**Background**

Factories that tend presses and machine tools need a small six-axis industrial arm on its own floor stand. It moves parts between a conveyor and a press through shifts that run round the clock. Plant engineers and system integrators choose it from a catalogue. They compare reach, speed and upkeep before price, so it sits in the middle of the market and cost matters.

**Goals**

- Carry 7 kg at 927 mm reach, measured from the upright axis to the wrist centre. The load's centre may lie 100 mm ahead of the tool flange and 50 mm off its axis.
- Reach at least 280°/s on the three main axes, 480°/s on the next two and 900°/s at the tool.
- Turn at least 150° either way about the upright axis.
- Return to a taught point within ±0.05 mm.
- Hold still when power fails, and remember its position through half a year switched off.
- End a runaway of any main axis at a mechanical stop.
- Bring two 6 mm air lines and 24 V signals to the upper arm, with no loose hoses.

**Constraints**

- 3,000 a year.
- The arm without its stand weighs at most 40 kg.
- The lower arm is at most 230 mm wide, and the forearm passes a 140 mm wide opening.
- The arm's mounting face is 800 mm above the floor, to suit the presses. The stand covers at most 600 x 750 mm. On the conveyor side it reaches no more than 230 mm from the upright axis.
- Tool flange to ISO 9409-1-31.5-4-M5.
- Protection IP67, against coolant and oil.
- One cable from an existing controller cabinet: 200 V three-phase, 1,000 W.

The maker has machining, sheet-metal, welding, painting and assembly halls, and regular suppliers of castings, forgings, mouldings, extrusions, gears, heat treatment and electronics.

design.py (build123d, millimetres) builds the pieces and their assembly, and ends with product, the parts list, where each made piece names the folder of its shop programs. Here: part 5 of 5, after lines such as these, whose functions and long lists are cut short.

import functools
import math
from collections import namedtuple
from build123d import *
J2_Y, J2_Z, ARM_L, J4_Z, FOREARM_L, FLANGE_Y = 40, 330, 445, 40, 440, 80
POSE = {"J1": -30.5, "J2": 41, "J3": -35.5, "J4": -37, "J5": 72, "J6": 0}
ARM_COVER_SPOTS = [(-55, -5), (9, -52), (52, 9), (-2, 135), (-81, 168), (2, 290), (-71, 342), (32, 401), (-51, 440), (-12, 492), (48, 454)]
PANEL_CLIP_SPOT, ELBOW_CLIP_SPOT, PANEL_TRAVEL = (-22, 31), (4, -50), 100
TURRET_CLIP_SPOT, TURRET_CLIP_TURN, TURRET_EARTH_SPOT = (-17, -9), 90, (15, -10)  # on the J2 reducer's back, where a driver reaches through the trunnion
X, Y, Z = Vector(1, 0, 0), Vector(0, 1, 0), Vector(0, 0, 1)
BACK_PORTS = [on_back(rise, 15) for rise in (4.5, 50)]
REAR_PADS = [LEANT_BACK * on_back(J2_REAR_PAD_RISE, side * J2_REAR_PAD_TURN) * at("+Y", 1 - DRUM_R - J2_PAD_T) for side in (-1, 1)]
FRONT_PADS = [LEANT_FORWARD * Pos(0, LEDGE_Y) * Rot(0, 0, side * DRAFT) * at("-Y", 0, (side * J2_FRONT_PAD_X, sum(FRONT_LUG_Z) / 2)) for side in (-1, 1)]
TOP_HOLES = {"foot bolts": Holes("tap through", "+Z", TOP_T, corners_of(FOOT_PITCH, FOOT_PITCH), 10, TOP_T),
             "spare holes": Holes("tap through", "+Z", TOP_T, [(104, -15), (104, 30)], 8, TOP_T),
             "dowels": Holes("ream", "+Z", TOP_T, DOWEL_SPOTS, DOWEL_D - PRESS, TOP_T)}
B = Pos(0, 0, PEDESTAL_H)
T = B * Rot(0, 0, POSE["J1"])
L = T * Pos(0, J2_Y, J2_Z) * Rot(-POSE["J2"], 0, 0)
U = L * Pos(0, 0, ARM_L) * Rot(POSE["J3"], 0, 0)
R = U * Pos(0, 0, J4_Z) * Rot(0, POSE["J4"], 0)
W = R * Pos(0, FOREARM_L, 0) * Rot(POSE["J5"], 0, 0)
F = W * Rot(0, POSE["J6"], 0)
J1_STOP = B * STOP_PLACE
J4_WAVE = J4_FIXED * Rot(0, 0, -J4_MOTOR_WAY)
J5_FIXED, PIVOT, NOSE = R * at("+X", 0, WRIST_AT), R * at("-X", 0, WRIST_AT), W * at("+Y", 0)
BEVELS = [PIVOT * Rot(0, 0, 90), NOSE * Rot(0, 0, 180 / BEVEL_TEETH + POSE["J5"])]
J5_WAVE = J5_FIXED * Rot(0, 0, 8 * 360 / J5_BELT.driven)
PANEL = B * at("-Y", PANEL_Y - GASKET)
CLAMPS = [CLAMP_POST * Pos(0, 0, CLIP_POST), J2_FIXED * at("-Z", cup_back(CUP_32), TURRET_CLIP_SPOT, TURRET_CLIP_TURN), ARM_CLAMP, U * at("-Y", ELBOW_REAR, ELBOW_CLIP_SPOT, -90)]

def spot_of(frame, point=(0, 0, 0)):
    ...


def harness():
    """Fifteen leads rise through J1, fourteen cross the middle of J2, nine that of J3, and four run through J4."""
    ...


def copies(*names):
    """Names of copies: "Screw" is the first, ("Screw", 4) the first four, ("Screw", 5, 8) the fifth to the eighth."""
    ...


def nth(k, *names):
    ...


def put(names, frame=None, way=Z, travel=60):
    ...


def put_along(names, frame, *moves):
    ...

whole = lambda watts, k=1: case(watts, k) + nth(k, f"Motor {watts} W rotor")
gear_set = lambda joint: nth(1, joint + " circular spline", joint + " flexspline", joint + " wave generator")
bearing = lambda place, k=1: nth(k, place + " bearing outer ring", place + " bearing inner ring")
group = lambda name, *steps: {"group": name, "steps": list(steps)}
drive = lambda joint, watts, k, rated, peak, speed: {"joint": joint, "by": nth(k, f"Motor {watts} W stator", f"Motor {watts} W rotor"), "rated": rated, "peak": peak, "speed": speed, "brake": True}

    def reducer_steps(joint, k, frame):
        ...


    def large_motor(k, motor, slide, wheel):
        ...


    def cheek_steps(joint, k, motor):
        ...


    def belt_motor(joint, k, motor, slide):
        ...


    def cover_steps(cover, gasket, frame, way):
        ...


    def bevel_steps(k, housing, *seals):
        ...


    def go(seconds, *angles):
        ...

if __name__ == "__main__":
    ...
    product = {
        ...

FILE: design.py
        # Ratios with the belts: 81.8, 110.5, 81, 64.3, 75 and 41.7. No drive is rated above its reducer, or above 80% of its motor's torque times that ratio.
        # At full speed the wave generators make 3125, 4253, 5535, 4583, 4583 and 8333 rpm; they may make 4800, 4800, 5600, 7300 and 7300 on grease, and J6 10000 in its oil.
        # The wrist may carry 17 N m about J4 and J5, and 10 N m about J6.
        "drives": [drive("J1", 400, 1, 75, 215, 375), drive("J2", 600, 1, 168, 330, 315), drive("J3", 400, 2, 75, 135, 410),
                   drive("J4", 150, 1, 20, 34, 550), drive("J5", 100, 1, 19, 34, 550), drive("J6", 100, 2, 10.5, 18, 1000) | {"with": "J5"}],
        "tools": [{"on": "Tool flange-1", "at": spot_of(F, (0, FLANGE_Y, 0)), "payload_kg": 7}],
        # Rails, all from the controller cabinet through the robot connector, of whose 70 poles they take 66:
        #   200 V three-phase from six servo amplifiers, 18 poles: J1 and J3 2.5 A (limited to 7) and J2 3.8 A (9) on cores of 0.75 mm2; J4 1.6 A (3.5), J5 and J6 1.1 A (2.5) on 0.3 mm2.
        #   Breaker and fuses are in the cabinet.
        #   Protective earth: a fourth core of each motor lead to that motor's case and so to its link, and 1.5 mm2 leads to the connector plate, the turret and the lower arm.
        #   The turret's ends on the J2 circular spline, which twelve screws clamp to a bare seat.
        #   24 V, 2 A from the brake relays, 12 poles: a pair in each orange motor lead, to the brake on that motor.
        #   5 V, 1 A with a serial pair from the amplifiers' encoder inputs, 24 poles: the green lead to each encoder.
        #   3.6 V, 0.3 mA from the battery, 12 poles: the battery board fans it out to six pairs, each crimped at the connector to the third pair of a green lead.
        # The black lead carries the user's signals (24 V, 1 A), and the two blue tubes his air, from the connector plate to the elbow.
        # The third brass fitting is a relief valve, which lets out the air if a tube leaks.
        # The leads are torsion-rated robot wire, good for 360 degrees a metre each way: fine-stranded ETFE cores that lie loose in greased, braided sleeves.
        # From clamp to clamp J1 twists 500 mm of them, J2 310, J3 370 and J4 570, which is 335 to 355 degrees a metre at the ends of the ranges.
        # The stop button and guard door are wired to the controller, whose contactors cut the 200 V and the 24 V, so that all brakes close.
        "cables": harness(),
        # Each endless belt goes in on its motor's pulley, slides slack onto the flangeless driven pulley and is then tensioned
        # Both J6 pulleys have flanges: that belt is hooked over them before the motor's slide screws go in.
        # The harness is drawn in when the joints are whole. Its clips then open to go round it: the turret's through the J2 trunnion, the others under the left cover, the elbow cap
        # and the connector plate. It is renewed the same way. The hood is plugged in and latched last, but goes in here with its socket
        # The J2 and J3 reducers come greased for life. J1, J4, J5 and the bevel gears are packed as they go in, and J6 is half filled with gear oil through the plug in its flange.
        # Each gear shim is chosen, 0.1 to 0.5, to set the mesh.
        "order": [
            put(copies("Floor plate")), put(copies("Pedestal column"), B), put(copies(("Pedestal brace", 3)), B, Z, 800), put(copies("Pedestal top"), B), put(copies(("Foot dowel", 2)), B),
            group("turret", put(gear_set("J1")), put(copies("J1 guide tube"), B, Z, 110), put(copies(("Guide tube screw", 3)), B), put(copies("Turret"), B), put(copies(("Turret screw", 12)), B, -Z, 90),
                  put(copies("Plug sealing ring"), T, X), put(copies(("Pad screw", 2), "Screw plug"), T, X), *[put(nth(k, "Blanking screw with thread lock"), T * port, -Y) for k, port in enumerate(BACK_PORTS, 1)]),
            large_motor(1, whole(400), "J1 motor plate-1", "J1 motor pulley-1"),
            group("base", put(copies("Base")), put(copies("J1 stop pin"), J1_STOP), put(copies("Stop pin set screw with thread lock"), J1_STOP, Y),
                  put(copies("J1 seal"), B), put(["@turret"], B, Z, 90), put(copies(("J1 reducer screw", 12)), B, -Z, 200),
                  put(copies("J1 driven pulley"), B, -Z, 170), put(copies(("J1 pulley screw with thread lock", 6)), B, -Z, 170), put_along(["@J1 motor"], B, (0, -1.5, 0), (0, 0, -29), (0, -10.5, 0), (0, 0, -12), (0, -36, 0), (0, 0, -140)),
                  put(copies("J1 belt")) | {"in_place": "wound"}, put(copies(("J1 slide washer", 4)), B, -Z, 160), put(copies(("J1 slide screw", 4)), B, -Z, 160),
                  group("sole", put(copies("Bottom cover")), put(copies("Bottom gasket"), B), put(copies(("Gasket spacer", 6)), B)), put(["@sole"], B, -Z), put(copies(("Bottom cover screw", 6)), B, -Z)),
            put(["@base"], B), *[put_along(nth(k, name), B, (0, 0, 45), spot) for name in ("Foot washer", "Foot bolt") for k, spot in enumerate(TOP_HOLES["foot bolts"].spots, 1)],
            *reducer_steps("J2", 1, T),
            group("lower arm", put(copies("Lower arm")), *[put(nth(k, name), L * place, Z, 30) for name, seats in (("J2 stop pad", REAR_PADS), ("J2 front stop pad", FRONT_PADS)) for k, place in enumerate(seats, 1)]),
            put(["@lower arm"], L, Z, 220), *cheek_steps("J2", 1, whole(600)),
            group("J4 reducer", put(gear_set("J4")), put(copies("J4 driven pulley"), U, -Y), put(nth(6, "Pulley set screw with thread lock"), J4_WAVE, X)),
            belt_motor("J4", 1, whole(150), "J4 motor plate-1"),
            group("elbow", put(copies("Elbow housing")), put(copies(("J3 stop buffer", 2)), U, -X), put(["@J4 reducer"], U, Y), put(copies(("J4 reducer screw", 12)), U, Y),
                  put_along(["@J4 motor"], U, (0.9, 0, -1.1), (0, -10, 0), (2.3, 0, -2), (0, -130, 0)), put(copies("J4 belt")) | {"in_place": "wound"}, put(copies(("Slide washer", 2)), U, -Y, 130), put(copies(("Slide screw", 2)), U, -Y, 130),
                  *reducer_steps("J3", 2, U), put(nth(2, "Signal socket"), U), put(copies(("Air fitting", 3, 4)), U)),
            put(["@elbow"], L, Z, 220), *cheek_steps("J3", 2, whole(400, 2)), put(copies("J3 stop pin"), L, -X),
            put(copies("J4 guide tube"), R, Y, 80), group("neck", put(copies("Forearm neck")), put(copies("J4 dowel"), R, -Y), put(copies("J4 seal"), R, -Y), put(copies("Forearm dowel"), R, Y)),
            put(["@neck"], R, Y), put(copies(("J4 output screw", 12)), R, Y, 90),
            put(copies("Wrist cable bush"), R, Y), put(copies("Forearm"), R, Y), put(copies(("Forearm screw", 4)), R, Y, 320), put(copies(("Sealing plug", 4)), R, Y, 140),
            group("pinion", *bevel_steps(2, "Pinion sleeve-1", "J6 input seal-1")),
            group("pivot", *bevel_steps(1, "Wrist pivot-1"), put(copies("J6 driven pulley"), PIVOT), put(nth(5, "Pulley set screw with thread lock"), BEVELS[0], X)),
            group("wrist", put(copies("Wrist housing")), put(copies("J5 dowel"), W, X), put(copies("J5 seal"), W, X)), put(["@wrist"], R, Y, 110), put(gear_set("J5"), R, X), put(copies(("J5 reducer screw", 8)), R, X),
            put(copies(("J5 output screw", 8)), R, -X, 90), put(bearing("Wrist"), R, -X), put(copies("Pivot seal"), R, -X), put(["@pivot"], R, -X), put(copies(("Pivot screw", 4)), R, -X), put(["@pinion"], W, Y),
            put(copies("J6 wave generator"), W, Y), put(copies("J6 end washer"), W, Y), put(copies("J6 end screw with thread lock"), W, Y), put(copies("J6 circular spline", "J6 flexspline"), W, Y),
            group("nose", put(copies("Wrist nose")), put(copies("J6 seal"), W, -Y)), put(["@nose"], W, Y), put(copies(("Nose screw", 6), "J6 oil plug with thread lock"), W, Y),
            group("tool flange", put(copies("Tool flange")), put(copies("J6 dowel"), W, -Y)), put(["@tool flange"], W, Y), put(copies(("Flange screw", 6)), W, Y),
            put(copies("J5 driven pulley"), R, X), put(nth(4, "Pulley set screw with thread lock"), J5_WAVE, X),
            belt_motor("J5", 2, whole(100), "Wrist motor plate-1"), put(["@J5 motor"], R, X, 120), put(copies("J5 belt")) | {"in_place": "wound"}, put(copies(("Slide washer", 3, 4)), R, X), put(copies(("Slide screw", 3, 4)), R, X),
            belt_motor("J6", 3, whole(100, 2), "Wrist motor plate-2"), put(["@J6 motor"], R, -X, 120), put(copies("J6 belt")) | {"in_place": "wound"}, put(copies(("Slide washer", 5, 6)), R, -X), put(copies(("Slide screw", 5, 6)), R, -X),
            put(nth(3, "Earth terminal"), T, -X, 110), put(copies("Turret earth screw"), T, -X, 110),
            put_along(nth(2, "Harness clip"), CLAMPS[1], (0, 0, 5), (2, TURRET_CLIP_SPOT[0], 0), (0, 0, 100)), put(nth(2, "Harness clip screw"), T, -X, 110),
            put(copies(("Large harness clip", 2), ("Harness clip", 3, 3), ("Earth terminal", 2, 2)), L, -X), put(copies(("Harness clip screw", 3, 3), ("Harness clip screw", 5, 6), "Arm earth screw"), L, -X),
            put(copies("Small harness clip"), U, -Y), put(nth(4, "Harness clip screw"), U, -Y),
            group("panel", put(copies("Connector plate")), put(copies("Connector plate gasket"), PANEL, -Z), put(copies(("Gasket spacer", 7, 13)), PANEL, -Z),
                  put(copies("Signal socket"), PANEL), put(copies(("Air fitting", 2), "Relief valve"), PANEL), put(copies("Earth screw"), PANEL), put(copies("Earth terminal"), PANEL, -Z), put(copies("Earth nut"), PANEL, -Z),
                  put(copies("Robot connector socket", "Robot connector gasket", "Robot connector lever", "Robot connector hood", "Supply cable"), PANEL), put(copies(("Socket screw", 4)), PANEL),
                  put(copies(("Board standoff", 2)), PANEL, -Z), put(copies("Battery board"), PANEL, -Z), put(copies(("Board screw", 2)), PANEL, -Z),
                  put(copies("Battery clip"), PANEL, -Z), put(copies("Encoder battery"), PANEL, X, 100), put(copies("Battery clip screw"), PANEL, -Z),
                  *[put(copies(name), PANEL, -Z) for name in ("Harness standoff", "Harness clip", "Harness clip screw")]),
            put(["@panel"], PANEL, Z, PANEL_TRAVEL), put(copies(("Connector plate screw", 7)), PANEL),
            *[step for k, name, way in ((1, "Right", X), (2, "Left", -X)) for step in (
                *cover_steps(name + " arm cover", f"Arm gasket-{k}", L, way), put(copies(("Arm cover screw", (k - 1) * len(ARM_COVER_SPOTS) + 1, k * len(ARM_COVER_SPOTS))), L, way),
                *cover_steps(name + " forearm cover", f"Forearm gasket-{k}", R, way), put(nth(k, "Sealing washer"), R, way), put(copies(("Forearm cover screw", 4 * k - 3, 4 * k)) + nth(k, "Cover tip screw"), R, way))],
            *cover_steps("Elbow cap", "Elbow gasket-1", U, -Y), put(copies(("Elbow cap screw", 4)), U, -Y),
        ],
        "show": [go(1.1, -85, 30, -5, 0, -55, 0), go(0.6, -85, 52, -12, 0, -26, 0), go(0.7, -85, 10, 5, 0, -85, 0), go(1.5, 95, 0, 20, 60, -60, 180),
                 go(0.9, 95, 50, -8, 0, -32, 360), go(0.6, 95, 15, 0, 0, -75, 360), go(1.4, *POSE.values())],
        "stands": False,
        "mounted": ["Floor plate-1"],
        # 34 kg of robot, and 107 kg of pedestal as drawn
        "spec": {"grams": 141000, "volts": 200, "watts": 1000, "ip": 67, "mates": [["Tool flange-1", "PCD 31.5"]]},
    }
